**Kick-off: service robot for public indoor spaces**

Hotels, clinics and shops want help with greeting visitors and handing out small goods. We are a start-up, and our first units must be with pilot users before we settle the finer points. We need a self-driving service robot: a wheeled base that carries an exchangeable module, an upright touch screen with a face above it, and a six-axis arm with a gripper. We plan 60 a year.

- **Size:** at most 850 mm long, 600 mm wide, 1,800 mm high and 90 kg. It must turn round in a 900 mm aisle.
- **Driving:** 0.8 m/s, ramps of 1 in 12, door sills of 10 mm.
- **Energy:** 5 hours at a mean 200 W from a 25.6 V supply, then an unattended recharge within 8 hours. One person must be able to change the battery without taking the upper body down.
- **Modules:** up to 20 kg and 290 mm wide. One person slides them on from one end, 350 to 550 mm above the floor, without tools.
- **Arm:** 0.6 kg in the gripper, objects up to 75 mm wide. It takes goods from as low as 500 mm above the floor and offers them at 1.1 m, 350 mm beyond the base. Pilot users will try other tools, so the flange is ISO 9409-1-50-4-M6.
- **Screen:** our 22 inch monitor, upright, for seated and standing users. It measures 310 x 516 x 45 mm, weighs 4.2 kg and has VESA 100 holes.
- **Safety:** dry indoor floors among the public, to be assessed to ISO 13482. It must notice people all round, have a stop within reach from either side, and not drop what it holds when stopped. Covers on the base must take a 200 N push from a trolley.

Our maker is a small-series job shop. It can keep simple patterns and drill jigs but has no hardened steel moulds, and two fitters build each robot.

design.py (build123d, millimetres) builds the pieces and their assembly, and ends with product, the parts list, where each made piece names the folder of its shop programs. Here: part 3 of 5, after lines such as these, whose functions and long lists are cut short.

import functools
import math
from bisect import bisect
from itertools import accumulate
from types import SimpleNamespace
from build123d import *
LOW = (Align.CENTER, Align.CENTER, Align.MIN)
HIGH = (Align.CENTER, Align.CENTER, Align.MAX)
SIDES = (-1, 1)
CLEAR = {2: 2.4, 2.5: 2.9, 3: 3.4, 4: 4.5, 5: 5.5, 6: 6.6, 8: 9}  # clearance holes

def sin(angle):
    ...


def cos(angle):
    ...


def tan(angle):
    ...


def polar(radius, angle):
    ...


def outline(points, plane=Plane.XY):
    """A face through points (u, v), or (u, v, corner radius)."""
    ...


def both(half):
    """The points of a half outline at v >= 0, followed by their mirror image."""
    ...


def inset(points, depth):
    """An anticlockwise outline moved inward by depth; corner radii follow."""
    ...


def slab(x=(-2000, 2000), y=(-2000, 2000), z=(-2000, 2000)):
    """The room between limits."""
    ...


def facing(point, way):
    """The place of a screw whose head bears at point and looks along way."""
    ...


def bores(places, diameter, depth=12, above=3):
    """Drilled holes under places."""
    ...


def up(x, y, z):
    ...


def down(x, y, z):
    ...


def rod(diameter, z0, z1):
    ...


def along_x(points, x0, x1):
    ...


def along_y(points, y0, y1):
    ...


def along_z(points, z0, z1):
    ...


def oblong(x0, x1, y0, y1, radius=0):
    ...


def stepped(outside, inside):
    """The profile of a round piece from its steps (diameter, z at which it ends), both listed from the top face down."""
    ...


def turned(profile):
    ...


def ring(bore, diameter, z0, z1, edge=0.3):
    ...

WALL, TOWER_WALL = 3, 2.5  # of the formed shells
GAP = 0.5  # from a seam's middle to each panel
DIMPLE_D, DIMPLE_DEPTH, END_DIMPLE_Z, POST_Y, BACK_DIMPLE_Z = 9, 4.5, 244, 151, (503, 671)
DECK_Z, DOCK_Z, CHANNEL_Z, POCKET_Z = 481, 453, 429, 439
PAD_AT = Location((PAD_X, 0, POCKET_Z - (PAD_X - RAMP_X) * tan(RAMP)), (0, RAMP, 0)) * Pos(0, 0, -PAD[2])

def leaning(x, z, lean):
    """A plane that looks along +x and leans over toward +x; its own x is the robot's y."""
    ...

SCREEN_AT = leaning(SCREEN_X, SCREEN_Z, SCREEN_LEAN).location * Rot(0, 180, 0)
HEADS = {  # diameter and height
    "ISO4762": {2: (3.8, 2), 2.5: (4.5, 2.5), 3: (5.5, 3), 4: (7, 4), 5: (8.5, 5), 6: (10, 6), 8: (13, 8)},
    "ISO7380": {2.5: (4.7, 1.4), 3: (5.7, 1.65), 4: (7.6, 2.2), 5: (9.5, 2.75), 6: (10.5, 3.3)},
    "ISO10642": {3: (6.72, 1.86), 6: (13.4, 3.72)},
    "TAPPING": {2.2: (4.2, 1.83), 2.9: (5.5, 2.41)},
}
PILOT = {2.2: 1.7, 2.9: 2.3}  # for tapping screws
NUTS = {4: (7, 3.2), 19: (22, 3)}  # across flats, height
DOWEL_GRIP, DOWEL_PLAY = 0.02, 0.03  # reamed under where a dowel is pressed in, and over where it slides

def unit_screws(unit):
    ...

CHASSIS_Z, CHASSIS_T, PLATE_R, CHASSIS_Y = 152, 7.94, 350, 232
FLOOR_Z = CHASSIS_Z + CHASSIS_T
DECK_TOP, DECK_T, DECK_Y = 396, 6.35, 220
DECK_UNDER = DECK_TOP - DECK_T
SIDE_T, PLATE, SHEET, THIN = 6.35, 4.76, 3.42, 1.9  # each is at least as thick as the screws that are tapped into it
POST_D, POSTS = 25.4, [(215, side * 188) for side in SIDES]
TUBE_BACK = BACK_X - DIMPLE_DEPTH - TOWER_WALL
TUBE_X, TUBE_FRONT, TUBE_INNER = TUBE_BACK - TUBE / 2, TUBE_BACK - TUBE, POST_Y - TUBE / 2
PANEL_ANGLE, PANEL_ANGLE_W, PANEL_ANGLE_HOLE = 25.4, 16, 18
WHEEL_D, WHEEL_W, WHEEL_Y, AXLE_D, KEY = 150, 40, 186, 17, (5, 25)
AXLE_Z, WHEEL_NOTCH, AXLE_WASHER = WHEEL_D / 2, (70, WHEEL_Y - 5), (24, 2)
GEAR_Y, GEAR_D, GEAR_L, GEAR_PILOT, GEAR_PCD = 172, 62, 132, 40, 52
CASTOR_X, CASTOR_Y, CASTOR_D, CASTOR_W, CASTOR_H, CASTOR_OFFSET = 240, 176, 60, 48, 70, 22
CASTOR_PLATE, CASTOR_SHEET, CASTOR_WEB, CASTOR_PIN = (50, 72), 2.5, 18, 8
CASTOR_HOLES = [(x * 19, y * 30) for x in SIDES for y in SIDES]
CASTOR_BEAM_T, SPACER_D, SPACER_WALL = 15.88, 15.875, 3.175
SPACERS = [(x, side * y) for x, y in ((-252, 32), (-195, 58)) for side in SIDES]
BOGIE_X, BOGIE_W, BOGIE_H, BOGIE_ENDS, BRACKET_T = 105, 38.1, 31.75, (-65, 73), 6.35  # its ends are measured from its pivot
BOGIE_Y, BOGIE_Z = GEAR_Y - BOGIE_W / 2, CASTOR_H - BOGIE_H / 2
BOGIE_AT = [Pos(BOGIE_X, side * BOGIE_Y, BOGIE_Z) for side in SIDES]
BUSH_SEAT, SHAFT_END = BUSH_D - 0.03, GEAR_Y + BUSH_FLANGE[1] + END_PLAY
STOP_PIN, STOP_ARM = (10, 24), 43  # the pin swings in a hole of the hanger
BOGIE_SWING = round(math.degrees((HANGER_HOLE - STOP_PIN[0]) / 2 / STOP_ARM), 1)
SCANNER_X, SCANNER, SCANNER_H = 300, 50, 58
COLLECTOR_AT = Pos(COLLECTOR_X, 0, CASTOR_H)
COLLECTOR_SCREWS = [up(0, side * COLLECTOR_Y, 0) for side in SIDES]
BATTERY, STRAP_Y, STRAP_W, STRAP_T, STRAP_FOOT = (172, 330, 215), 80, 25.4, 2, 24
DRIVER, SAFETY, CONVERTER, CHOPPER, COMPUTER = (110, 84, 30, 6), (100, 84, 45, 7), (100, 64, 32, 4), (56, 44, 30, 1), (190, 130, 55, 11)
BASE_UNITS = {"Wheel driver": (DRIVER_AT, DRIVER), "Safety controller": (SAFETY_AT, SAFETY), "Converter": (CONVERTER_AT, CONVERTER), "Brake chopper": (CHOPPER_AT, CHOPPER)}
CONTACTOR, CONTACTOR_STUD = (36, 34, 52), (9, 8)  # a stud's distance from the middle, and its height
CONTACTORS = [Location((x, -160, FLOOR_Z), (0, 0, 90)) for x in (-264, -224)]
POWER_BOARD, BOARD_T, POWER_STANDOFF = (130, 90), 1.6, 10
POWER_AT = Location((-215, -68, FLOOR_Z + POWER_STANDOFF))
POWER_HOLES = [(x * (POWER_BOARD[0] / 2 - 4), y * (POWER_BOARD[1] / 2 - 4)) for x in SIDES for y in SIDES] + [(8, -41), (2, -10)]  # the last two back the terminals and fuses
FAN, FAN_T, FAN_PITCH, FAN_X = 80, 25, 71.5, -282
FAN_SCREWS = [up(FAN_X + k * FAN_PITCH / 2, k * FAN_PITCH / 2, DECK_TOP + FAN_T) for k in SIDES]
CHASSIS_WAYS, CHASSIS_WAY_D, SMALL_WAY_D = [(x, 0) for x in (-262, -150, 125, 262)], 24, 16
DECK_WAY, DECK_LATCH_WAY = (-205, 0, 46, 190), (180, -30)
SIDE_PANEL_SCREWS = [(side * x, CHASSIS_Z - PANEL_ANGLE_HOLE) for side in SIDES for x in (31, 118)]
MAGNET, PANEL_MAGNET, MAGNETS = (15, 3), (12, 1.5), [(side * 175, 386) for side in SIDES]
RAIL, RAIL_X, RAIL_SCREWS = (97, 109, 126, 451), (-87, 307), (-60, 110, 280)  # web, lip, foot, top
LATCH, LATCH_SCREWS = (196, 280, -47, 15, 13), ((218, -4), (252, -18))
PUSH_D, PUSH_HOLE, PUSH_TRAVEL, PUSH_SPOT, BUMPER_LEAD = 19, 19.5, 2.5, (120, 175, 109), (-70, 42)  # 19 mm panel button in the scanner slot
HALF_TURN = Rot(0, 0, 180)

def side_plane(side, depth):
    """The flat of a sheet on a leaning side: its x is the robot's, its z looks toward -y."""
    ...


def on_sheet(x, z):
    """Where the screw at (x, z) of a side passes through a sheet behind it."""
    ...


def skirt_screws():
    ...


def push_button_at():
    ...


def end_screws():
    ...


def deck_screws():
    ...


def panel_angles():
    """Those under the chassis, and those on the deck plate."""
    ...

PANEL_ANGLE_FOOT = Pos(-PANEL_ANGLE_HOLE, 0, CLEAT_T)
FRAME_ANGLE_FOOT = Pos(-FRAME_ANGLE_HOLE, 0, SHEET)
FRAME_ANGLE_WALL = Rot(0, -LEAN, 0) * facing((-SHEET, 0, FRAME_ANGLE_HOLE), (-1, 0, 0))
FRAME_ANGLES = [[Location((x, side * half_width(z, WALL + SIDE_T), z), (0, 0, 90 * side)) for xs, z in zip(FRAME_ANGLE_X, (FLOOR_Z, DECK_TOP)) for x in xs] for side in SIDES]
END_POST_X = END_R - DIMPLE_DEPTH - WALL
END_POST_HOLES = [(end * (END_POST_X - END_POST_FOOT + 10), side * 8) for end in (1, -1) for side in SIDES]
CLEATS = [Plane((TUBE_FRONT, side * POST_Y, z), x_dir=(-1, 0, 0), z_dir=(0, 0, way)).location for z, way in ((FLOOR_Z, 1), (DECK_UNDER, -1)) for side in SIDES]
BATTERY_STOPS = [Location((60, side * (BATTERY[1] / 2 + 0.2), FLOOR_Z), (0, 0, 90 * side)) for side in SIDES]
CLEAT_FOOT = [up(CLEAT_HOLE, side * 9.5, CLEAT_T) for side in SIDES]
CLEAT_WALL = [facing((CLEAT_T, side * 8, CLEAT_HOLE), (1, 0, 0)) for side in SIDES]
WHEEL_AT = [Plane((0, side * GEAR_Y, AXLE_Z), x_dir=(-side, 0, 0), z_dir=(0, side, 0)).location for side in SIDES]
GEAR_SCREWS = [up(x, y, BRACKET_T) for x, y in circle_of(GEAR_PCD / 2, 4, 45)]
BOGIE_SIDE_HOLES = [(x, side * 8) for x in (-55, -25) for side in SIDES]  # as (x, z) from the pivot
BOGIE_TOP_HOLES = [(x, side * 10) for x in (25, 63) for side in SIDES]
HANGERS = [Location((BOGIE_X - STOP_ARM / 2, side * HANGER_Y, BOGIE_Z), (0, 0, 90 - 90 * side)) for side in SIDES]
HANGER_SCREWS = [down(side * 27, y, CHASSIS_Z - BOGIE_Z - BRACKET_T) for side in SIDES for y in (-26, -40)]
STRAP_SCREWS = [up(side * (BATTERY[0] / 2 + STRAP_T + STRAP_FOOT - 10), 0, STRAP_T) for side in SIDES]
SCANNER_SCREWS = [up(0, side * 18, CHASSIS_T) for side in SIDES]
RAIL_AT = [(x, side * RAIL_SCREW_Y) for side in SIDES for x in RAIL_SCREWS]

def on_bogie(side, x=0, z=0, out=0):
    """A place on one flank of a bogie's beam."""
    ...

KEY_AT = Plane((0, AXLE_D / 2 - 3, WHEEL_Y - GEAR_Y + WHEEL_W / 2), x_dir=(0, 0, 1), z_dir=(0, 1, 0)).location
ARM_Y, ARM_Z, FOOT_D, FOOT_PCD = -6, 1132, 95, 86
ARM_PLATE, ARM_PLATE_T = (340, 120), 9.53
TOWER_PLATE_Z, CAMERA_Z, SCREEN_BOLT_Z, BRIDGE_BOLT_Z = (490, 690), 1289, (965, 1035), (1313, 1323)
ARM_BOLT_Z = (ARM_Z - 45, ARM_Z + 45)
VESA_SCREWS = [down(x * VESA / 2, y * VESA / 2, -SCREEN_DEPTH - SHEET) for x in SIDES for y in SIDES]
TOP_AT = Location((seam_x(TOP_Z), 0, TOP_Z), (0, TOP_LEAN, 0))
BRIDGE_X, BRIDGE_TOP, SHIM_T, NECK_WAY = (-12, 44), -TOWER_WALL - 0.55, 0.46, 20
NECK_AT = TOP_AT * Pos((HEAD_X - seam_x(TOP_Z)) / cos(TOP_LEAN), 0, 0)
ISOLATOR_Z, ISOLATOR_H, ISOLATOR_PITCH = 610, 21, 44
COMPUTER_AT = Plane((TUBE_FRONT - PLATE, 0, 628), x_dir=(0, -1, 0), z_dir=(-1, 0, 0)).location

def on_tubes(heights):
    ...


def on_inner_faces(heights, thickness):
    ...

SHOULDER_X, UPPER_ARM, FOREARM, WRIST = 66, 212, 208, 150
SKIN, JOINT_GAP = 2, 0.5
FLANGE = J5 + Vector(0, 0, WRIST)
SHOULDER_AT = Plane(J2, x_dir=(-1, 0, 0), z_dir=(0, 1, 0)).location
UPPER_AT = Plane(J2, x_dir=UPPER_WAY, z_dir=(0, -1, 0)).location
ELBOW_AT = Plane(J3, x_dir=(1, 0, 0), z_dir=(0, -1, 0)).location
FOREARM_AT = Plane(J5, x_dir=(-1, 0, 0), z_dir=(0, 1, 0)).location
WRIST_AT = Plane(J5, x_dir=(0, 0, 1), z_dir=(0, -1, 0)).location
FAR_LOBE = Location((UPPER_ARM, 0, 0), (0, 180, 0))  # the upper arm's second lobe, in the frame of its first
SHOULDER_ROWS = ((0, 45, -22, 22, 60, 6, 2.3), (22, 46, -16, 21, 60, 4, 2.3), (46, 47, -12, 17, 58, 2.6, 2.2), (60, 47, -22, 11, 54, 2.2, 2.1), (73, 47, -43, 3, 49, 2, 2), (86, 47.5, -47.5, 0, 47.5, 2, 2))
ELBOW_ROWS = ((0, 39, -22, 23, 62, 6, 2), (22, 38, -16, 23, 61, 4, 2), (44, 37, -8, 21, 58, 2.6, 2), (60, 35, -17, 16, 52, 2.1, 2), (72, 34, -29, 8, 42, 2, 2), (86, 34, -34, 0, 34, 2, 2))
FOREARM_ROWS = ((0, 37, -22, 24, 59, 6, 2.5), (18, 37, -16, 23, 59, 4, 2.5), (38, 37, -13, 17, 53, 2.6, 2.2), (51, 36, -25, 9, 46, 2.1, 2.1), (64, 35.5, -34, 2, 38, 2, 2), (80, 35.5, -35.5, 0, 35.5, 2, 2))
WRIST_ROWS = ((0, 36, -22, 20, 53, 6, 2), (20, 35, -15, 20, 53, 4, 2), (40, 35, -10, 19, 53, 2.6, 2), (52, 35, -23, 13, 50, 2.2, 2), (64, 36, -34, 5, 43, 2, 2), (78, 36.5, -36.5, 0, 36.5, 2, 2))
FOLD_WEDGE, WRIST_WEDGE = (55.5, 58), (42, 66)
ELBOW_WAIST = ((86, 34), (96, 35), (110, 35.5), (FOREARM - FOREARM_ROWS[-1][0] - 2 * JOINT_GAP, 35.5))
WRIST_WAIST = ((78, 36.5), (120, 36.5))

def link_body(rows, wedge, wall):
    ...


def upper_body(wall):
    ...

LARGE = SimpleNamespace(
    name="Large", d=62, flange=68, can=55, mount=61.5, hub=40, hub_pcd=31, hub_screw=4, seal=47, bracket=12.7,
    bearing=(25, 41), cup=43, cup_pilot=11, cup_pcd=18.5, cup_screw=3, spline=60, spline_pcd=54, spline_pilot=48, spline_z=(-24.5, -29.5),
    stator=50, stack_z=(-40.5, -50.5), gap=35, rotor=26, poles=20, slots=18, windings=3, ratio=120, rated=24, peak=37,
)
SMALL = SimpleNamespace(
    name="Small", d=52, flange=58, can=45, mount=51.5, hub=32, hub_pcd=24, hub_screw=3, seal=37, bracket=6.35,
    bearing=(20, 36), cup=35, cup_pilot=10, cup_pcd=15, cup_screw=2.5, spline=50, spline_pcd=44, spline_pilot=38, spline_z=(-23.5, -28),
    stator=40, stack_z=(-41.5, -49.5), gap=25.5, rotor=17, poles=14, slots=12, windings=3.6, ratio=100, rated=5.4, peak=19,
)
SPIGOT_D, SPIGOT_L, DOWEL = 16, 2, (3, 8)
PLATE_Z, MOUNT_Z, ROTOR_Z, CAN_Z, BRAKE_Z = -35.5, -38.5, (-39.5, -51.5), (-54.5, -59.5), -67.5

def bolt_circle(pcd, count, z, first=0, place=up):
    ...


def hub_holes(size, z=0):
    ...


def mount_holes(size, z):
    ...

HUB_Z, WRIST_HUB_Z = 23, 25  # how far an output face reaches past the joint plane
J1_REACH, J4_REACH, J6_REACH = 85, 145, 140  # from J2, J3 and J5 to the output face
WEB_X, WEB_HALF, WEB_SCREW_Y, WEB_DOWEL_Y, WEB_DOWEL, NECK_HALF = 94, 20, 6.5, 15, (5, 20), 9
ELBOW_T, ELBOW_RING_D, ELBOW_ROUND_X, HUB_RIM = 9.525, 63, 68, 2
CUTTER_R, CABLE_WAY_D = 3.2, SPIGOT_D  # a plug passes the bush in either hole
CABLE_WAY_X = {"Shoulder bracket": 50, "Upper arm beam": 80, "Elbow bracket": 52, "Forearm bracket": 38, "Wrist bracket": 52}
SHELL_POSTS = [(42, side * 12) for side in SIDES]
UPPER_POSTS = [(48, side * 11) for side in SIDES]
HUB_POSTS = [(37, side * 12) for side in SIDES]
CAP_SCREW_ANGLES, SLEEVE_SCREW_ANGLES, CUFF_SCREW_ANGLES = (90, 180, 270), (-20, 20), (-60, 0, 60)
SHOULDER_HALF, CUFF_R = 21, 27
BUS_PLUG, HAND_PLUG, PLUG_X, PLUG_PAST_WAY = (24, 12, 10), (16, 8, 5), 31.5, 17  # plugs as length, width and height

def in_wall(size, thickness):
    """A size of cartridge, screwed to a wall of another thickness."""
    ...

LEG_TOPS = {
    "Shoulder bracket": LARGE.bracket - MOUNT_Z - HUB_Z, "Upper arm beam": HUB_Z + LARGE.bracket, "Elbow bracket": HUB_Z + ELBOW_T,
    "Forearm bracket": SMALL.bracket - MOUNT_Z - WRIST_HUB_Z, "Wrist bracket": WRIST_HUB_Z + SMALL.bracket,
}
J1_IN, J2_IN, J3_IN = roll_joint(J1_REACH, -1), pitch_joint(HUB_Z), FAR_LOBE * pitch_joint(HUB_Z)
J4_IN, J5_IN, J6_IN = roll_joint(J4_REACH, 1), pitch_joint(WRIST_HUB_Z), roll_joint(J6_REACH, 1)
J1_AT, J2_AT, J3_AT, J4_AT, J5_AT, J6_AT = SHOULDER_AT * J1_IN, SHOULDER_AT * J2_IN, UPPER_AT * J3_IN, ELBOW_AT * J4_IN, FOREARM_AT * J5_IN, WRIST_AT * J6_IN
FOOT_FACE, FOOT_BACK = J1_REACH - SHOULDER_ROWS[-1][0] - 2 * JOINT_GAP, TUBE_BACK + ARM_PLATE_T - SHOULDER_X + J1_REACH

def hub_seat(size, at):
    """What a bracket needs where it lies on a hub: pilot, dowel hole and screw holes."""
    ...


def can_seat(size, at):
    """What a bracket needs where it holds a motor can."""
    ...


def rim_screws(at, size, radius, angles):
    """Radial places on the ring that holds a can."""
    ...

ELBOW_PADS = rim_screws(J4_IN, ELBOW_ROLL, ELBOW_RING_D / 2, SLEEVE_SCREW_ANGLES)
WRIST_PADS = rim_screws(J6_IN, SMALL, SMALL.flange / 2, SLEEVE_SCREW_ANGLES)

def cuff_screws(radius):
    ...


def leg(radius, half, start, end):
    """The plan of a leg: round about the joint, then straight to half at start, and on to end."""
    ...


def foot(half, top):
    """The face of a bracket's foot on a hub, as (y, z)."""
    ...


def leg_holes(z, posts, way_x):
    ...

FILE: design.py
def make_wrist_bracket():
    """From the hub of the wrist to the ring that holds the last joint."""
    t, r, z0 = SMALL.bracket, SMALL.flange / 2, WRIST_HUB_Z
    face, crown = J6_REACH + MOUNT_Z, NECK_HALF + CUTTER_R
    radius, back = SMALL.hub / 2 + HUB_RIM, face - t
    z, y = polar(r, math.degrees(math.acos(r / math.hypot(z0 + t, crown)) + math.atan2(crown, z0 + t)))  # the flanks leave the ring here
    with BuildPart() as bracket:
        with BuildSketch(Plane.XY.offset(z0)):
            Circle(radius)
            add(outline(both([(0, radius), (54, radius), (back - 20, NECK_HALF, 20), (back, NECK_HALF, CUTTER_R), (back, crown), (face, crown)])))
        extrude(amount=t)
        with BuildSketch(Plane.YZ.offset(back)):
            Circle(r)
            add(outline([(-y, z), (y, z), (crown, z0 + t), (-crown, z0 + t)]))
        extrude(amount=t)
        add(hub_seat(SMALL, WRIST_AT.inverse() * J5_AT) + can_seat(SMALL, J6_IN) + leg_holes(z0 + t, HUB_POSTS, CABLE_WAY_X["Wrist bracket"]), mode=Mode.SUBTRACT)
        add(bores(WRIST_PADS, 2.5, 8), mode=Mode.SUBTRACT)
    return bracket.part


def make_forearm_bracket():
    z0, t, reach = -MOUNT_Z - WRIST_HUB_Z, SMALL.bracket, FOREARM - J4_REACH
    with BuildPart() as bracket:
        extrude(Pos(0, 0, z0) * leg(SMALL.flange / 2, CUFF_R, 48, reach), t, dir=(0, 0, 1))
        add(along_x(foot(CUFF_R, z0 + t), reach - t, reach))
        add(can_seat(SMALL, J5_IN) + hub_seat(SMALL, FOREARM_AT.inverse() * J4_AT) + leg_holes(z0 + t, [], CABLE_WAY_X["Forearm bracket"]), mode=Mode.SUBTRACT)
        add(bores(rim_screws(J5_IN, SMALL, SMALL.flange / 2, CAP_SCREW_ANGLES), 2.5, 8) + bores(cuff_screws(CUFF_R), 2.5, 8), mode=Mode.SUBTRACT)
    return bracket.part


def make_plug(length, width, height):
    """Plugs in their sockets, along x, on a clip that is stuck to z = 0."""
    # The pairs for power, signals and coax are drawn as one
    with BuildPart() as plug:
        with Locations((0, 0, height)), GridLocations((length + 0.4) / 2, 0, 2, 1):
            Box((length - 0.4) / 2, width, width / 2, align=HIGH)
        Box(length / 2, width, height - width / 4, align=LOW)
    return plug.part


def make_arm_foot():
    """In the frame of the first cartridge."""
    web = MOUNT_Z - LARGE.bracket
    with BuildPart() as body:
        add(turned(stepped([FOOT_FACE, (FOOT_D, FOOT_BACK)], [(FOOT_D - 6, MOUNT_Z), (LARGE.can, web), FOOT_PCD - 9])))
        add(bores(mount_holes(LARGE, web), CLEAR[3], LARGE.bracket + 1, 0) + bores(bolt_circle(FOOT_PCD, 4, FOOT_BACK, 45, down), 5, 14), mode=Mode.SUBTRACT)
    return body.part


# The tool flange is ISO 9409-1-50-4-M6.
TOOL_PCD, TOOL_RIM, TOOL_PILOT, TOOL_PILOT_DEPTH, TOOL_PIN = 50, 63, 31.5, 6, 6
TOOL_PIN_HOLE = TOOL_PIN + 0.01  # H7
TOOL_FACE, TOOL_D = WRIST - J6_REACH, 2 * WRIST_WAIST[-1][1]
BUTTON_D, SOCKET_D = 13, 6
LEAD_WAY, LEAD_WAY_D = Pos(*polar(28, -20)), 4.5  # for the leads of button and sockets
TOOL_AT = Location(FLANGE)
TOOL_RING_AT = Location(FLANGE - Vector(0, 0, TOOL_FACE))


def on_tool_ring(angle, z):
    return facing((*polar(TOOL_D / 2, angle), z), (*polar(1, angle), 0))


TOOL_BUTTON, TOOL_SOCKETS = on_tool_ring(-31, -7), [on_tool_ring(18, z) for z in (-4, -13)]


def make_tool_ring():
    skirt = WRIST_WAIST[-1][0] + 2 * JOINT_GAP - J6_REACH
    floor = in_wall(SMALL, TOOL_FACE - TOOL_PILOT_DEPTH)
    with BuildPart() as tool:
        add(turned(stepped([TOOL_FACE, (TOOL_RIM, TOOL_FACE - TOOL_PILOT_DEPTH), (TOOL_D, skirt)], [(TOOL_PILOT, floor.bracket), (SPIGOT_D, 0), TOOL_D - 7])))
        add(hub_seat(floor, TOOL_RING_AT.inverse() * J6_AT)[1], mode=Mode.SUBTRACT)
        with Locations(*hub_holes(floor, floor.bracket)):
            CounterSinkHole(CLEAR[floor.hub_screw] / 2, HEADS["ISO10642"][floor.hub_screw][0] / 2, floor.bracket, 90)
        add(bores(bolt_circle(TOOL_PCD, 4, TOOL_FACE, 45), 6, 11) + bores([up(TOOL_PCD / 2, 0, TOOL_FACE)], TOOL_PIN_HOLE) + bores([LEAD_WAY * up(0, 0, TOOL_FACE)], LEAD_WAY_D), mode=Mode.SUBTRACT)
        add(bores([TOOL_BUTTON], BUTTON_D, 4.5) + bores(TOOL_SOCKETS, SOCKET_D, 4.5), mode=Mode.SUBTRACT)
    return tool.part


def make_tool_button():
    r = BUTTON_D / 2 - 0.03
    return turned([(0, -4), (r, -4), (r, 0), (r - 1.2, 0), (r - 1.5, -0.8), (r - 2, 0), (0, 0.3)])


def make_tool_socket():
    return turned(stepped([0.5, (SOCKET_D - 0.06, -5)], [(SOCKET_D - 2, -3), 0]))


# ---------------------------------------------------------------- the arm's shells

# Where a shell and its cap meet, as (x, z).
LOW_SPLIT, UPPER_SPLIT = ((-70, 9), (230, 9)), ((-70, 39.5), (130, 39.5))
ELBOW_SPLIT, WRIST_SPLIT = ((-70, 31), (52, 31), (76, 15), (100, 15)), ((-70, 28), (52, 28), (72, 15), (100, 15))
# Screws of the caps, as (x and height of a point on the link's middle plane, way in plan).
UPPER_LUGS = ((0, 47, 140), (0, 47, -140), (70, 47, 90), (70, 47, -90))
ELBOW_LUGS, WRIST_LUGS = ((0, 38, 180), (40, 38, 90), (40, 38, -90)), ((0, 35, 180), (42, 35, 90), (42, 35, -90))
POST_R, PAD_D = 3.5, 7


def over(split, gap=0.0):
    return along_y([*[(x, z + gap) for x, z in split], (split[-1][0], 90), (split[0][0], 90)], -70, 70)


def skin_point(body, start, way):
    return max(body.find_intersection_points(Axis(start, way)), key=lambda hit: hit[0].dot(Vector(way)))


def lug_screws(body, lugs):
    """Square to the skin, each sunk a little; y looks toward the cap's crown."""
    hits = [skin_point(body, (x, 0, z), (*polar(1, angle), 0)) for x, z, angle in lugs]
    return [Plane(spot - normal * 0.6, x_dir=Vector(0, 0, 1).cross(normal), z_dir=normal).location for spot, normal in hits]


def radial_screws(body, places):
    """The places on a bracket's edge, carried out to the skin."""
    return [facing(skin_point(body, at.position, Plane(at).z_dir)[0] - Plane(at).z_dir, Plane(at).z_dir) for at in places]


def padded(shell, body, places):
    """A pad under each screw that bears on the bracket, with its hole and the seat of its head."""
    with BuildPart() as piece:
        add(shell)
        for at, screw in zip(places, radial_screws(body, places)):
            add(at * rod(PAD_D, 0, (screw.position - at.position).length - 0.2))
            add(bores([screw], CLEAR[2.5], 20, 0) + bores([screw], 5, 0, 4), mode=Mode.SUBTRACT)
    return piece.part


def with_lugs(shell, body, room, split, lugs):
    """Lugs rise from a shell's rim into its cap and take the cap's screws."""
    with BuildPart() as piece:
        add(shell)
        for at in lug_screws(body, lugs):
            lug, out = (at * along_x([(4.5, 3), (-15, 3), (-15, -9), (-5, -7), (4.5, -7)], -4, 4)) & room, Plane(at).z_dir
            add([Pos(-out * 0.25) * lug, (Pos(out * 0.9) * lug).cut(over(split, -0.3))])
            add(bores([at], PILOT[2.2], 9), mode=Mode.SUBTRACT)
    return piece.part


def screwed_cap(shell, body, split, lugs):
    with BuildPart() as cap:
        add(shell & over(split))
        add(bores(lug_screws(body, lugs), CLEAR[2], 5, 0) + bores(lug_screws(body, lugs), 4.6, 0, 3), mode=Mode.SUBTRACT)
    return cap.part


def with_posts(shell, posts, top, opening):
    """The opening for the cartridge, and the posts that the bracket is screwed to."""
    with BuildPart() as piece:
        add(shell)
        add(rod(opening + 1.5, -5, 6), mode=Mode.SUBTRACT)
        add([Pos(x, y) * rod(2 * POST_R, JOINT_GAP + 1, top) for x, y in posts])
        if posts:
            add(bores([up(x, y, top) for x, y in posts], PILOT[2.9], 11), mode=Mode.SUBTRACT)
    return piece.part


@functools.cache
def link_shell(rows, wedge):
    return link_body(rows, wedge, 0).cut(link_body(rows, wedge, SKIN))


@functools.cache
def upper_shell():
    return upper_body(0).cut(upper_body(SKIN))


def cap_pads(joint, size):
    return rim_screws(joint, size, size.flange / 2, CAP_SCREW_ANGLES)


def make_shoulder_shell():
    return with_posts(link_shell(SHOULDER_ROWS, FOLD_WEDGE).cut(over(LOW_SPLIT)), SHELL_POSTS, -MOUNT_Z - HUB_Z, LARGE.flange)


def make_shoulder_cap():
    return padded(link_shell(SHOULDER_ROWS, FOLD_WEDGE) & over(LOW_SPLIT), link_body(SHOULDER_ROWS, FOLD_WEDGE, 0), cap_pads(J2_IN, LARGE))


def make_upper_shell():
    middle = upper_shell().cut(over(UPPER_SPLIT), FAR_LOBE * over(LOW_SPLIT), FAR_LOBE * rod(LARGE.flange + 1.5, -5, 6))
    return with_lugs(with_posts(middle, UPPER_POSTS, HUB_Z, LARGE.d), upper_body(0), upper_body(SKIN), UPPER_SPLIT, UPPER_LUGS)


def make_upper_cap():
    return screwed_cap(upper_shell(), upper_body(0), UPPER_SPLIT, UPPER_LUGS)


def make_upper_far_cap():
    return padded(upper_shell() & FAR_LOBE * over(LOW_SPLIT), upper_body(0), cap_pads(J3_IN, LARGE))


def hub_shell(rows, wedge, split, lugs, top, opening):
    shell = with_posts(link_shell(rows, wedge).cut(over(split)), HUB_POSTS, top, opening)
    return with_lugs(shell, link_body(rows, wedge, 0), link_body(rows, wedge, SKIN), split, lugs)


def make_elbow_shell():
    return hub_shell(ELBOW_ROWS, FOLD_WEDGE, ELBOW_SPLIT, ELBOW_LUGS, HUB_Z, LARGE.d)


def make_elbow_cap():
    return screwed_cap(link_shell(ELBOW_ROWS, FOLD_WEDGE), link_body(ELBOW_ROWS, FOLD_WEDGE, 0), ELBOW_SPLIT, ELBOW_LUGS)


def make_wrist_shell():
    return hub_shell(WRIST_ROWS, WRIST_WEDGE, WRIST_SPLIT, WRIST_LUGS, WRIST_HUB_Z, SMALL.d)


def make_wrist_cap():
    return screwed_cap(link_shell(WRIST_ROWS, WRIST_WEDGE), link_body(WRIST_ROWS, WRIST_WEDGE, 0), WRIST_SPLIT, WRIST_LUGS)


@functools.cache
def forearm_skin():
    """A second seam runs round it, just behind the roll joint's gap."""
    x, radius = FOREARM_ROWS[-1][0] - 5, FOREARM_ROWS[-1][1] - GAP
    return link_shell(FOREARM_ROWS, WRIST_WEDGE).cut(Rot(0, 90, 0) * ring(2 * radius, 3 * radius, x - GAP, x, 0))


def make_forearm_shell():
    shell = with_posts(forearm_skin().cut(over(LOW_SPLIT)), [], 0, SMALL.flange)
    return padded(shell, link_body(FOREARM_ROWS, WRIST_WEDGE, 0), cuff_screws(CUFF_R))


def make_forearm_cap():
    return padded(forearm_skin() & over(LOW_SPLIT), link_body(FOREARM_ROWS, WRIST_WEDGE, 0), cap_pads(J5_IN, SMALL))


@functools.cache
def waist_body(waist, wall):
    rows = [(r - wall, x, 40) for x, r in waist[1:-1]]
    (x0, r0), (x1, r1) = waist[0], waist[-1]
    return Rot(0, 90, 0) * turned([(0, x0 + 0.1), (r0 - wall, x0 + 0.1), *rows, (r1 - wall, x1), (0, x1)])


def sleeve(waist, pads):
    return padded(waist_body(waist, 0) - waist_body(waist, SKIN), waist_body(waist, 0), pads)


def make_elbow_sleeve():
    return sleeve(ELBOW_WAIST, ELBOW_PADS)


def make_wrist_sleeve():
    return sleeve(WRIST_WAIST, WRIST_PADS)


# ---------------------------------------------------------------- gripper
# Its origin is the flange; the fingers move in the plane x = 0.

COUPLING_D, COUPLING_LIP, COUPLING_FLOOR, COUPLING_TOP, COUPLING_BORE = 71, 81, 5, 22, 62
COUPLING_NECK, LIP_Z, TAB = TOOL_D - 4, (4, 7), (46, 24)  # the tab's reach and width
PALM = ((40, 24), (49, 33), (49, 93), (44, 98), (27, 98), (19, 110))  # half outline, as (y, z)
PALM_X, PALM_WALL, SPIGOT_Z, COLLAR_Z = (-30, 19), 2.5, 10, 26
HOOD = ((19, COLLAR_Z), (37, COLLAR_Z, 3), (53, 104, 5), (50, 110, 3), (19, 110))  # as (x, z)
HOOD_PLAN = ((19, 34), (32, 34, 6), (54, 20))
LINK, LINK_T, LINK_W, LINK_OPEN = 45, 4.76, 7, 40
CRANK_PIN, ROCKER_PIN, PIN_D = (30, 81), (17, 100), 3
PIVOT_D, LINK_GAP = PIN_D + DOWEL_PLAY, LINK_T / 2 + 0.3
MODULE, PRESSURE, BACKLASH, CRANK_TEETH, IDLER_TEETH = 2, 25, 0.12, 18, 14
IDLER_Y = MODULE * IDLER_TEETH / 2
IDLER_PIN = (IDLER_Y, CRANK_PIN[1] - math.sqrt((MODULE * (CRANK_TEETH + IDLER_TEETH) / 2) ** 2 - (CRANK_PIN[0] - IDLER_Y) ** 2))
FINGER = ((70, 106, 3), (73, 148, 3), (52, 181, 2), (47, 179), (47, 160), (50, 151), (46, 132), (47, 124, 4), (61, 102, 4))  # open, as (y, z)
FINGER_W, PAD_T, PAD_Z, PAD_SQUEEZE = 18, 3, (FINGER[4][1], FINGER[3][1]), 1.3
TIP_SCREWS = [facing((side * (FINGER_W / 2 - 1.8), 52, 172), (side, 0, 0)) for side in SIDES]
LINK_SWING = round(math.degrees(math.acos(cos(LINK_OPEN) - (FINGER[3][0] - PAD_T + PAD_SQUEEZE) / LINK)) - LINK_OPEN, 1)  # until the pads meet, and on to take up the play
SERVO, SERVO_NOSE, HORN_D, HORN_T, SERVO_SHELF = (46.5, 28.5, 34), 11.25, 20.5, 2, 3
SERVO_X, SERVO_Y = LINK_T / 2 + HORN_T, IDLER_Y + SERVO_NOSE - SERVO[0] / 2
SERVO_TOP = IDLER_PIN[1] + SERVO[1] / 2
SERVO_SCREWS = [up(SERVO_X + 23, SERVO_Y + side * 12, SERVO_TOP + SERVO_SHELF) for side in SIDES]
PALM_SCREWS = [facing((PALM_X[1] - 1, side * 41, 59), (1, 0, 0)) for side in SIDES]
TONGUE_SCREWS = [facing((-22, side * PALM[1][0], 38), (0, side, 0)) for side in SIDES]
COLLAR_SCREWS = [facing((*polar(COUPLING_D / 2, a), 15), (*polar(1, a), 0)) for a in range(0, 360, 60)]
HOOD_SCREWS = [facing((PALM_X[1] - PALM_WALL, side * 18, 79), (-1, 0, 0)) for side in SIDES]
EYE_AT = up(34, 0, HOOD[-1][1] - 2)
EYE_SCREWS = [EYE_AT * up(0, side * 13, 2) for side in SIDES]
ROOF_SCREWS, HOOD_TONGUE = [up(13, side * 8, PALM[-1][1]) for side in SIDES], (9, 12, 5)  # its tip, half width and thickness
COVER_SEAM_X = -14
HORN_SCREWS = bolt_circle(16, 4, 0, 0, down)


def in_palm(pin, side, turn=0):
    """A flat link on a pin: its z is the robot's x."""
    return Plane((-LINK_T / 2, side * pin[0], pin[1]), x_dir=(0, *polar(1, turn)), z_dir=(1, 0, 0)).location


def link_way(side):
    return 90 - side * (90 - LINK_OPEN)


def link_end(pin):
    return pin[0] + LINK * cos(LINK_OPEN), pin[1] + LINK * sin(LINK_OPEN)


PALM_PINS = [facing((-10, side * y, z), (1, 0, 0)) for y, z in (CRANK_PIN, ROCKER_PIN) for side in SIDES] + [facing((SERVO_X - 20.2, -IDLER_Y, IDLER_PIN[1]), (1, 0, 0))]
IDLER_TURN = {1: 0, -1: 180 / IDLER_TEETH}  # a tooth of the one meets a gap of the other


def toothed(teeth, angles):
    """A root circle with involute teeth at those angles."""
    pitch = MODULE * teeth / 2
    base, root = pitch * cos(PRESSURE), pitch - 1.25 * MODULE

    def flank(r, side):
        roll = math.degrees(math.acos(base / r))
        return polar(r, side * (math.degrees((math.pi * MODULE / 2 - BACKLASH) / (2 * pitch) + tan(PRESSURE) - tan(roll)) - PRESSURE + roll))

    with BuildSketch() as tooth:
        with BuildLine():
            for side in SIDES:
                ThreePointArc(*[flank(r, side) for r in (base, pitch, pitch + MODULE)])
            Line(*[flank(pitch + MODULE, side) for side in SIDES])
            Polyline(flank(base, 1), (root / 2, 0.9), (root / 2, -0.9), flank(base, -1))
        make_face()
    with BuildSketch() as gear:
        Circle(root)
        add([Rot(0, 0, angle) * tooth.face() for angle in angles])
    return gear.face()


def make_idler():
    with BuildPart() as idler:
        extrude(toothed(IDLER_TEETH, [k * 360 / IDLER_TEETH for k in range(IDLER_TEETH)]), LINK_T, dir=(0, 0, 1))
        add(bores([up(0, 0, LINK_T)], PIVOT_D) + bores(HORN_SCREWS, CLEAR[2]), mode=Mode.SUBTRACT)
    return idler.part


def make_rocker(sector=None):
    with BuildPart() as link:
        with BuildSketch():
            with Locations((LINK / 2, 0)):
                SlotCenterToCenter(LINK, LINK_W)
            if sector:
                add(sector)
        extrude(amount=LINK_T)
        add(bores([up(0, 0, LINK_T)], PIVOT_D) + bores([up(LINK, 0, LINK_T)], PIN_D - DOWEL_GRIP), mode=Mode.SUBTRACT)
    return link.part


def make_crank(side):
    """A link with the sector that its idler drives; the teeth of left and right are half a pitch apart."""
    line = math.degrees(math.atan2(CRANK_PIN[1] - IDLER_PIN[1], side * (CRANK_PIN[0] - IDLER_Y)))
    step = 360 / CRANK_TEETH
    first = ((line - IDLER_TURN[side]) * IDLER_TEETH / CRANK_TEETH) % step - step / 2
    angles = [line + 180 + first - link_way(side) - side * k * step for k in range(-1, 5)]
    return make_rocker(toothed(CRANK_TEETH, angles))


def make_finger():
    """The right finger, open."""
    with BuildPart() as finger:
        add(along_x(FINGER, -FINGER_W / 2, FINGER_W / 2))
        chamfer([edge for face in finger.faces().filter_by(Axis.X) for edge in face.edges()], 0.8)
        add(along_x([(30, 90), (80, 90), (80, 114), (62, 128), (54, 139), (30, 139)], -LINK_GAP, LINK_GAP), mode=Mode.SUBTRACT)
        add(bores([facing((FINGER_W / 2, *link_end(pin)), (1, 0, 0)) for pin in (CRANK_PIN, ROCKER_PIN)], PIVOT_D, FINGER_W), mode=Mode.SUBTRACT)
        add(bores(TIP_SCREWS[:1], PILOT[2.2], FINGER_W) + bores(TIP_SCREWS, 4.6, 0), mode=Mode.SUBTRACT)
    return finger.part


def make_finger_pad():
    with BuildPart() as pad:
        with BuildSketch():
            RectangleRounded(FINGER_W - 2, PAD_Z[1] - PAD_Z[0] - 2, 2)
        extrude(amount=PAD_T)
    return pad.part


def make_coupling():
    steps = [(COUPLING_D, LIP_Z[1]), (COUPLING_LIP, LIP_Z[0]), (COUPLING_NECK, 0), (TOOL_PILOT - 0.04, 1 - TOOL_PILOT_DEPTH)]
    with BuildPart() as coupling:
        add(turned(stepped([COUPLING_TOP, *steps], [(COUPLING_BORE, COUPLING_FLOOR), SPIGOT_D])))
        add(bores(bolt_circle(TOOL_PCD, 4, COUPLING_FLOOR, 45), CLEAR[6]) + bores([up(TOOL_PCD / 2, 0, COUPLING_FLOOR)], TOOL_PIN - DOWEL_GRIP), mode=Mode.SUBTRACT)
        add(bores(COLLAR_SCREWS, CLEAR[3], 6) + bores([LEAD_WAY * up(0, 0, COUPLING_FLOOR)], LEAD_WAY_D), mode=Mode.SUBTRACT)
    return coupling.part


def make_lead_tab():
    """The leads from the tool sockets are tied to it."""
    reach, width = TAB
    with BuildPart() as tab:
        with BuildSketch():
            add(outline(oblong(0, reach, -width / 2, width / 2, 3)))
            Circle(COUPLING_NECK / 2 + 0.2, mode=Mode.SUBTRACT)
            with Locations((reach - 3.5, 0)), GridLocations(0, width / 2, 1, 2):
                Circle(1.25, mode=Mode.SUBTRACT)
        extrude(amount=THIN)
    return tab.part


def servo_plan(depth):
    return inset(oblong(SERVO_Y - SERVO[0] / 2, SERVO_Y + SERVO[0] / 2, SERVO_TOP - SERVO[1], SERVO_TOP, 2), depth)


def servo_case(depth):
    """The servo's body; with a negative depth, the room that it needs."""
    with BuildPart() as case:
        add(along_x(servo_plan(depth), SERVO_X, SERVO_X + SERVO[2] - depth))
        chamfer(case.faces().sort_by(Axis.X)[-1].edges(), 1.5)
    return case.solid()


def palm_outline():
    return [*PALM, *[(-y, z) for y, z in reversed(PALM)]]


def hood_tongue(play):
    """It reaches under the palm's roof; with play, the room for it."""
    (tip, half, thickness), top = HOOD_TONGUE, PALM[-1][1] - PALM_WALL
    return slab((tip - play, PALM_X[1] + 4), (-half - play, half + play), (top - thickness - play, top))


@functools.cache
def palm():
    """Both halves as one."""
    points = palm_outline()
    x0, x1 = PALM_X[0] + PALM_WALL, PALM_X[1] - PALM_WALL
    with BuildPart() as body:
        add(along_x(points, *PALM_X))
        chamfer([edge for face in body.faces().filter_by(Axis.X) for edge in face.edges()], 2)
        add([rod(COUPLING_BORE - 0.4, SPIGOT_Z, COUPLING_TOP), rod(COUPLING_D - 2, COUPLING_TOP, COLLAR_Z)])
        add([along_x(inset(points, PALM_WALL), x0, x1), rod(COUPLING_BORE - 16, SPIGOT_Z, COLLAR_Z - 3), slab((-12, 12), (-12, 12), (20, 30))], mode=Mode.SUBTRACT)
        add([facing((x0, at.position.Y, at.position.Z), (1, 0, 0)) * rod(8, 0, x1 - x0) for at in PALM_PINS + PALM_SCREWS])
        add([slab((-LINK_GAP, LINK_GAP), (side * 4, side * 60), (66, 120)) for side in SIDES] + [slab((-LINK_GAP, LINK_GAP), (-31, 31), (35, 71))], mode=Mode.SUBTRACT)
        add(along_x(servo_plan(-2.5), LINK_GAP, x1))  # the servo's socket
        add([at * rod(PIVOT_D, -0.2, 20.2) for at in PALM_PINS] + bores(COLLAR_SCREWS, PILOT[2.9], 14), mode=Mode.SUBTRACT)
    return body.solid()


def make_palm_back():
    with BuildPart() as back:
        add(palm() & slab(x=(-60, 0)))
        add(bores(PALM_SCREWS, PILOT[2.9], 30) + bores(TONGUE_SCREWS, CLEAR[3], 4), mode=Mode.SUBTRACT)
        add(slab(x=(COVER_SEAM_X - GAP, COVER_SEAM_X), z=(COLLAR_Z + 1, 120)) - along_x(inset(palm_outline(), GAP), *PALM_X), mode=Mode.SUBTRACT)
    return back.part

def make_palm_front():
    inner = PALM[1][0] - PALM_WALL - 0.2
    with BuildPart() as front:
        add(palm() & slab(x=(0, 60)))
        add([slab((-26, PALM_X[1] - 1), (side * inner, side * (inner - 6)), (34.5, 42)) for side in SIDES])
        add([servo_case(-0.25), *bores([facing((SERVO_X, *IDLER_PIN), (1, 0, 0))], HORN_D + 1, HORN_T)], mode=Mode.SUBTRACT)
        add(slab((PALM_X[1] - PALM_WALL, SERVO_X + 27), (SERVO_Y - 16, SERVO_Y + 16), (SERVO_TOP, SERVO_TOP + SERVO_SHELF)))
        add(bores(SERVO_SCREWS, CLEAR[2.5], SERVO_SHELF), mode=Mode.SUBTRACT)
        add(bores(PALM_SCREWS, CLEAR[3], 20, 0) + bores(PALM_SCREWS, 6, 0, 2) + bores(TONGUE_SCREWS, PILOT[2.9], 10), mode=Mode.SUBTRACT)
        add(bores(HOOD_SCREWS, CLEAR[3], 4) + bores([facing((PALM_X[1], 0, 80), (1, 0, 0))], 12, 4), mode=Mode.SUBTRACT)
        add([hood_tongue(0.3), *bores(ROOF_SCREWS, CLEAR[2], PALM_WALL)], mode=Mode.SUBTRACT)
    return front.part


def hood_body(depth):
    side = inset([(0, COLLAR_Z), *HOOD[1:-1], (0, HOOD[-1][1])], depth)
    across = inset(both([(0, HOOD_PLAN[0][1]), *HOOD_PLAN[1:], (60, 16)])[::-1], depth)
    return along_y(side, -40, 40) & along_z(across, 0, 120)


def make_camera_hood():
    with BuildPart() as hood:
        add(hood_body(0) & slab(x=(PALM_X[1], 60)))
        add([hood_body(2), servo_case(-0.25)], mode=Mode.SUBTRACT)
        add([hood_tongue(0), Pos(0, 0, 1) * hood_tongue(0) & slab(x=(PALM_X[1], 60))])
        add([at * rod(8, -PALM_WALL, -40) & hood_body(1) for at in HOOD_SCREWS])
        add([along_y([(23, 100), (24, 44), (30, 100)], side * (HOOD_PLAN[0][1] - 0.8), side * 40) for side in SIDES], mode=Mode.SUBTRACT)
        add(bores(HOOD_SCREWS, PILOT[2.9], 13) + bores(ROOF_SCREWS, PILOT[2.2], 9) + bores(EYE_SCREWS, CLEAR[2], 3) + bores([EYE_AT], 9, 1, 3), mode=Mode.SUBTRACT)
    return hood.part


def make_hand_camera():
    with BuildPart() as camera:
        Box(16, 32, 10, align=HIGH)
        add(bores([EYE_AT.inverse() * at * Pos(0, 0, -2) for at in EYE_SCREWS], 2, 6) + bores([Location()], 7, 1), mode=Mode.SUBTRACT)
    return camera.part


def make_servo():
    with BuildPart() as servo:
        add(servo_case(0))
        add(bores(SERVO_SCREWS, 2.5, SERVO_SHELF + 4) + bores([facing((SERVO_X, *IDLER_PIN), (-1, 0, 0))], HORN_D + 0.1, HORN_T + 0.1), mode=Mode.SUBTRACT)
    return servo.part


def make_servo_horn():
    """In the frame of the idler that it drives."""
    with BuildPart() as horn:
        add(rod(HORN_D, LINK_T, LINK_T + 2 * HORN_T))
        add(bores(HORN_SCREWS, 2, LINK_T + 2 * HORN_T), mode=Mode.SUBTRACT)
    return horn.part


# ---------------------------------------------------------------- where every copy lies, and in what order it goes in

PLACES, BODIES, JOINS, JOINTS, STOPS, COUPLES, DRIVES, LOOPS = {}, {"base": []}, [], [], [], [], [], []
X, Y, Z = Vector(1, 0, 0), Vector(0, 1, 0), Vector(0, 0, 1)
HERE = Location()
# Between any two joints the leads part at a plug, which is stuck to the piece named.
PLUGS = {
    "Arm plate": Plane((TUBE_BACK, ARM_Y, ARM_Z - 42), x_dir=Z, z_dir=-X).location,
    **{name: at * Pos(PLUG_X, 0, LEG_TOPS[name]) for name, at in (("Upper arm beam", UPPER_AT), ("Elbow bracket", ELBOW_AT), ("Wrist bracket", WRIST_AT))},
    **{name: at * Location((CABLE_WAY_X[name] + PLUG_PAST_WAY, 0, LEG_TOPS[name]), (0, 0, -90)) for name, at in (("Shoulder bracket", SHOULDER_AT), ("Forearm bracket", FOREARM_AT))},
    "Gripper coupling": TOOL_AT * Location((-14, 0, COUPLING_FLOOR), (0, 0, -90)),
}
SCREW_NAMES = {"ISO4762": "Cap screw M", "ISO7380": "Button screw M", "ISO10642": "Countersunk screw M", "TAPPING": "Tapping screw "}
SCREWS = {}  # those in metal are set with medium thread-locker, which is no join of its own


def numbers(vector):
    return [round(v, 4) for v in vector]


def axis_of(place):
    return Plane(place).z_dir


def last(name, back=0):
    return f"{name}-{len(PLACES[name]) - back}"


def put(name, places, way=Z, travel=40, body="base"):
    """Adds copies of a piece, and gives the step that brings them in."""
    copies = []
    for place in [places] if isinstance(places, Location) else places:
        PLACES.setdefault(name, []).append(place)
        copies.append(last(name))
    BODIES.setdefault(body, []).extend(copies)
    return {"put": copies, "from": numbers(way), "travel": travel}


def as_one(*steps):
    """The parts of a bought unit."""
    return {**steps[0], "put": [copy for step in steps for copy in step["put"]]}


def built(name, steps, way=Z, travel=80):
    """A group that is put together on the bench first."""
    return [{"group": name, "steps": steps}, {"put": ["@" + name], "from": numbers(way), "travel": travel}]


def screws(standard, d, length, places, body="base", reach=0):
    """One step for each direction in which these screws go in."""
    name, steps = f"{SCREW_NAMES[standard]}{d}x{length}", {}
    SCREWS[name] = f"{standard} {'M' * (standard != 'TAPPING')}{d}x{length}"
    for place in places:
        step = put(name, place, axis_of(place), length + 1 + reach, body)
        steps.setdefault(tuple(step["from"]), {**step, "put": []})["put"] += step["put"]
    return list(steps.values())


def joined(step, host, how):
    JOINS.extend([copy, last(host), how] for copy in step["put"])
    return step


def bushes(hole, length, places, host, body="base"):
    return joined(put(f"Cable bush {hole}x{length}", places, axis_of(places[0]), length + 4, body), host, "press")


def plug(host, body="base", name="Bus plug"):
    return joined(put(name, PLUGS[host], axis_of(PLUGS[host]), 15, body), host, "glue")


def hinge(name, on, moves, place, limits=None, **more):
    JOINTS.append({"name": name, "type": "hinge", "on": on, "moves": moves, "at": numbers(place.position), "axis": numbers(axis_of(place)), **({"range": list(limits)} if limits else {}), **more})


def every(at, places):
    return [at * place for place in places]


def castor(name, x, y, on):
    at = Pos(x, y, CASTOR_H)
    axle = facing((x - CASTOR_OFFSET, y, CASTOR_D / 2), Y)
    hinge(name + " swivel", on, name + " fork", at)
    hinge(name + " wheel", name + " fork", name + " wheel", axle)
    unit = as_one(put("Castor plate", at, -Z, 30, on), put("Castor fork", at, body=name + " fork"), put("Castor wheel", axle, body=name + " wheel"))
    return [unit, *screws("ISO7380", 6, 8 if on != "base" else 12, [at * down(x, y, -CASTOR_SHEET) for x, y in CASTOR_HOLES], on)]


def bogie(side, name, beam, at):
    """A drive wheel with its motor at one end of the beam, and a castor at the other."""
    out, wheel_z, body, wheel = side * Y, WHEEL_Y - GEAR_Y, name + " bogie", name + " wheel"
    steps = [
        put("Bogie beam", beam, body=body),
        *[joined(put("Bogie bush", beam * on_bogie(flank), flank * Y, 20, body), "Bogie beam", "press") for flank in SIDES],
        joined(put("Dowel 10x24", beam * on_bogie(-side, -STOP_ARM, out=-14), -out, 20, body), "Bogie beam", "press"),
        put("Wheel bracket", at if side < 0 else at * Location((0, 0, BRACKET_T), (0, 180, 0)), out, 10, body),
        *screws("ISO4762", 6, 16, [beam * on_bogie(side, x, z, BRACKET_T) for x, z in BOGIE_SIDE_HOLES], body),
        put("Castor pad", Pos(0, 0, CASTOR_H) if side > 0 else down(0, 0, CASTOR_H + BRACKET_T), Z, 10, body),
        *screws("ISO4762", 6, 16, [beam * up(x, y, BOGIE_H / 2 + BRACKET_T) for x, y in BOGIE_TOP_HOLES], body),
        *castor(f"rear {name} castor", CASTOR_X, side * CASTOR_Y, body),
        as_one(put("Gear motor", at, -out, 70, body), put("Gear motor shaft", at, body=wheel)),
        *screws("ISO4762", 5, 12, every(at, GEAR_SCREWS), body),
        put("Key", at * KEY_AT, Z, 10, wheel),
        put("Drive wheel", at * Pos(0, 0, wheel_z + WHEEL_W / 2), out, 50, wheel),
        put("Axle washer", at * Pos(0, 0, wheel_z + WHEEL_W), out, 10, wheel),
        *screws("ISO7380", 6, 16, [at * Pos(0, 0, wheel_z + WHEEL_W + AXLE_WASHER[1])], wheel),
    ]
    hinge(body, "base", body, facing(beam.position, Y), (-BOGIE_SWING, BOGIE_SWING), holds_by="load")
    hinge(wheel, body, wheel, facing(at.position, Y))
    STOPS.extend({"joint": body, "at": way * BOGIE_SWING, "between": [last("Dowel 10x24"), last("Bogie hanger", side < 0)]} for way in SIDES)
    DRIVES.append({"joint": wheel, "by": [last("Gear motor"), last("Gear motor shaft")], "rated": 9, "peak": 20, "speed": 780, "brake": True})
    end = facing((BOGIE_X, side * SHAFT_END, BOGIE_Z), out)
    return [*built(body + " unit", steps, out, 220), put("Shaft washer", end, out, 10), *screws("ISO4762", 8, 20, [end * Pos(0, 0, AXLE_WASHER[1])])]


def running_gear():
    beam = [
        put("Castor beam", Pos(0, 0, CASTOR_H)),
        put("Charging collector", COLLECTOR_AT, -Z),
        *screws("ISO10642", 6, 25, every(Pos(0, 0, CASTOR_BEAM_T) * COLLECTOR_AT, COLLECTOR_SCREWS)),
        *castor("front left castor", -CASTOR_X, -CASTOR_Y, "base"),
        *castor("front right castor", -CASTOR_X, CASTOR_Y, "base"),
    ]
    return [
        put("Bogie hanger", HANGERS, -Z, 20),
        *screws("ISO4762", 6, 14, [at * screw for at in HANGERS for screw in HANGER_SCREWS]),
        put("Bogie shaft", facing((BOGIE_X, 0, BOGIE_Z), Y), Y, 2 * SHAFT_END),
        *bogie(-1, "left", BOGIE_AT[0], WHEEL_AT[0]),
        *bogie(1, "right", BOGIE_AT[1], WHEEL_AT[1]),
        put("Spacer", [Pos(x, y) for x, y in SPACERS], -Z, 20),
        *built("castors", beam, -X, 200),
        *screws("ISO4762", 8, 90, [down(x, y, CASTOR_H) for x, y in SPACERS]),
    ]


def boxed(name, at, unit):
    return [put(name, at, axis_of(at), 60), *screws("ISO4762", 4, 6, every(at, unit_screws(unit)))]


def angles(places):
    return [put("Panel angle", places, axis_of(places[0]), 30), *screws("ISO4762", 4, 10, [at * PANEL_ANGLE_FOOT for at in places])]


def packing_washers():
    """The front shell is thinner than the end panel under it."""
    steps = [put("Washer M4", at * facing((0, 0, PANEL_ANGLE_HOLE), X), Plane(at).x_dir, 10) for at in panel_angles()[1][2:4]]
    JOINS.extend([step["put"][0], last("Panel angle", back), "glue"] for step, back in zip(steps, (3, 2)))
    return steps


def magnets(name, side, depth):
    """Their backs lie so deep behind a side panel."""
    at = (HERE if side < 0 else HALF_TURN) * side_plane(-1, WALL + depth)
    return put(name, [at * Pos(*spot) for spot in MAGNETS], -axis_of(at), 10)


def frame():
    steps, ends = [], [turn * Pos(END_POST_X, 0, FLOOR_Z) for turn in (HERE, HALF_TURN)]
    for side, low, high in zip(SIDES, CLEATS[:2], CLEATS[2:]):
        mast = [put("Tower tube", Pos(TUBE_X, side * POST_Y, FLOOR_Z)), put("Cleat", [low, high], -X), *screws("ISO4762", 6, 12, every(low, CLEAT_WALL) + every(high, CLEAT_WALL))]
        steps += built(f"mast {side + 2}", mast) + screws("ISO4762", 6, 12, every(low, CLEAT_FOOT))
    straps = [Pos(0, side * STRAP_Y, FLOOR_Z) for side in SIDES]
    steps += [
        put("Base post", [Pos(x, y, FLOOR_Z) for x, y in POSTS]),
        *screws("ISO4762", 8, 20, [down(x, y, CHASSIS_Z) for x, y in POSTS]),
        put("End post", ends),
        *screws("ISO4762", 5, 12, [up(x, y, FLOOR_Z + PLATE) for x, y in END_POST_HOLES]),
        put("Cleat", BATTERY_STOPS),
        *screws("ISO4762", 6, 12, [at * screw for at in BATTERY_STOPS for screw in CLEAT_FOOT]),
        put("Battery", Pos(0, 0, FLOOR_Z), Z, 240),
        put("Battery strap", straps, Z, 240),
        *screws("ISO4762", 5, 8, [at * screw for at in straps for screw in STRAP_SCREWS]),
        *[step for name, (at, unit) in BASE_UNITS.items() for step in boxed(name, at, unit)],
        *[step for at in CONTACTORS for step in boxed("Contactor", at, CONTACTOR)],
        put("Standoff M3x10", [POWER_AT * Pos(x, y, -POWER_STANDOFF) for x, y in POWER_HOLES], Z, 10),
        put("Power board", POWER_AT),
        *screws("ISO7380", 3, 6, [POWER_AT * up(x, y, BOARD_T) for x, y in POWER_HOLES]),
        put("Deck plate", Pos(0, 0, DECK_UNDER), Z, 960),
        bushes(SMALL_WAY_D, 7, [up(*DECK_LATCH_WAY, DECK_TOP)], "Deck plate"),
        *screws("ISO4762", 8, 20, [up(x, y, DECK_TOP) for x, y in POSTS]),
        *screws("ISO4762", 5, 12, [down(x, y, DECK_UNDER - PLATE) for x, y in END_POST_HOLES]),
        *screws("ISO4762", 6, 12, [at * screw for at in CLEATS[2:] for screw in CLEAT_FOOT]),
        *angles(panel_angles()[1]),
        *packing_washers(),
        put("Fan", Pos(FAN_X, 0, DECK_TOP)),
        *screws("ISO4762", 4, 30, FAN_SCREWS),
    ]
    for side, row in zip(SIDES, FRAME_ANGLES):
        wall = [put("Side frame", side_plane(side, WALL + SIDE_T * (side < 0))), put("Frame angle", row, -side * Y), *screws("ISO4762", 4, 8, [at * FRAME_ANGLE_WALL for at in row])]
        wall.append(joined(magnets("Frame magnet", side, PANEL_MAGNET[1] + MAGNET[1]), "Side frame", "glue"))
        steps += built(f"side {side + 2}", wall, side * Y) + screws("ISO4762", 5, 10, [at * FRAME_ANGLE_FOOT for at in row])
    return steps


def panel_screws(places):
    return screws("ISO7380", 4, 10, places)


def push_button(name, at):
    out, body = axis_of(at), name.lower()
    steps = [as_one(put(name, at, out), put(name + " cap", at, body=body)), put(name + " nut", at * Pos(0, 0, -WALL - NUTS[PUSH_D][1]), -out)]
    JOINTS.append({"name": body, "type": "slide", "on": "base", "moves": body, "at": numbers(at.position), "axis": numbers(-out), "range": [0, PUSH_TRAVEL], "holds_by": [last(name + " cap"), last(name)]})
    return steps


def base_panels():
    steps = []
    for end, turn, button in ((1, HERE, "Brake button"), (-1, HALF_TURN, "Power button")):
        skirt = [put("Skirt", turn), joined(put("Bumper", turn, end * X, 400), "Skirt", "glue"), *push_button(button, turn * push_button_at())]
        scanner = Pos(end * SCANNER_X, 0, CHASSIS_Z)
        steps += [*built(f"skirt {end + 2}", skirt, end * X, 400), *panel_screws(every(turn, skirt_screws()))]
        steps += [{"put": put("Laser scanner", scanner)["put"], "path": [[0, 0, -1], [0, 130, 0], [end * 100, 0, 0]]}, *screws("ISO4762", 3, 14, every(scanner, SCANNER_SCREWS))]
        steps += [put("End panel", turn, end * X, 140), *panel_screws(every(turn, end_screws()))]
    for side, turn in zip(SIDES, (HERE, HALF_TURN)):
        at = turn * side_plane(-1, WALL)
        panel = [put("Side panel", at), joined(magnets("Panel magnet", side, PANEL_MAGNET[1]), "Side panel", "glue")]
        JOINS.extend([copy, copy.replace("Panel", "Frame"), "magnet"] for copy in panel[1]["put"])
        steps += [*built(f"side panel {side + 2}", panel, axis_of(at)), *panel_screws([at * Pos(*on_sheet(x, z), WALL) for x, z in SIDE_PANEL_SCREWS])]
    return steps


def dock():
    middle = sum(RAIL_X) / 2
    cover = [
        put("Deck cover", HERE),
        joined(put("Wear strip", Pos(0, 0, DOCK_Z)), "Deck cover", "glue"),
        joined(put("Entry pad", PAD_AT), "Deck cover", "glue"),
    ]
    return [
        put("Standoff M4x30", [Pos(x, y, DECK_TOP) for x, y in RAIL_AT], Z, 10),
        put("Standoff M4x40", [Pos(x, y, DECK_TOP) for x, y in LATCH_SCREWS], Z, 10),
        *built("deck", cover, X, 500),
        *panel_screws(deck_screws()),
        put("Dock rail", [Pos(middle, 0, CHANNEL_Z) * turn for turn in (HERE, HALF_TURN)], Z, 60),
        *panel_screws([up(x, y, CHANNEL_Z + THIN) for x, y in RAIL_AT]),
        put("Dock latch", Pos(0, 0, POCKET_Z)),
        *screws("ISO7380", 4, 25, [up(x, y, POCKET_Z + LATCH[4]) for x, y in LATCH_SCREWS]),
    ]


def across(x):
    return leaning(x, 0, 0).location


def on_faces(x, heights, way):
    return [facing((x, y, z), way) for y, z in on_tubes(heights)]


def tower_frame():
    front, arm = TUBE_FRONT - SHEET, TUBE_BACK + ARM_PLATE_T
    camera = across(front) * Pos(0, CAMERA_Z)
    plate = [put("Tower plate", across(TUBE_FRONT - PLATE)), *boxed("Computer", COMPUTER_AT, COMPUTER), put("Battery isolator", across(TUBE_FRONT) * Pos(0, ISOLATOR_Z), X)]
    plate += screws("ISO4762", 4, 25, [facing((TUBE_FRONT + ISOLATOR_H, side * ISOLATOR_PITCH / 2, ISOLATOR_Z), X) for side in SIDES])
    bar = [put("Camera bar", across(front)), put("Depth camera", camera, -X), *screws("ISO4762", 3, 8, [camera * up(side * 22.5, 0, SHEET) for side in SIDES])]
    screen = [put("Screen", SCREEN_AT), put("Screen bracket", SCREEN_AT, -axis_of(SCREEN_AT)), *screws("ISO4762", 4, 10, every(SCREEN_AT, VESA_SCREWS))]
    bridge = [
        put("Neck bridge", TOP_AT), bushes(NECK_WAY, 4, [NECK_AT * down(0, 0, BRIDGE_TOP - PLATE)], "Neck bridge"),
        joined(put("Bridge shim", TOP_AT * Pos(0, 0, BRIDGE_TOP)), "Neck bridge", "glue"),
    ]
    foot = [put("Arm foot", J1_AT), *cartridge("base", LARGE, J1_AT, "base", "shoulder")]
    return [
        *built("computer plate", plate, -X), *screws("ISO4762", 5, 12, on_faces(TUBE_FRONT - PLATE, TOWER_PLATE_Z, -X)),
        put("Arm plate", across(TUBE_BACK), X), plug("Arm plate"), *screws("ISO4762", 6, 16, on_faces(arm, ARM_BOLT_Z, X)),
        *built("foot", foot, X), *screws("ISO4762", 5, 20, every(J1_AT, bolt_circle(FOOT_PCD, 4, FOOT_BACK - ARM_PLATE_T, 45, down))),
        *built("bridge", bridge, Z, 60), *screws("ISO4762", 5, 12, on_inner_faces(BRIDGE_BOLT_Z, PLATE)),
        *built("camera", bar, -X), *screws("ISO4762", 4, 8, on_faces(front, [CAMERA_Z], -X)),
        *built("screen", screen, -X, 120), *screws("ISO4762", 5, 10, on_inner_faces(SCREEN_BOLT_Z, SHEET)),
    ]


def bonded_nuts(d, places, host):
    return joined(put(f"Nut M{d}", [at * down(0, 0, -0.05) for at in places], -axis_of(places[0]), 10), host, "glue")
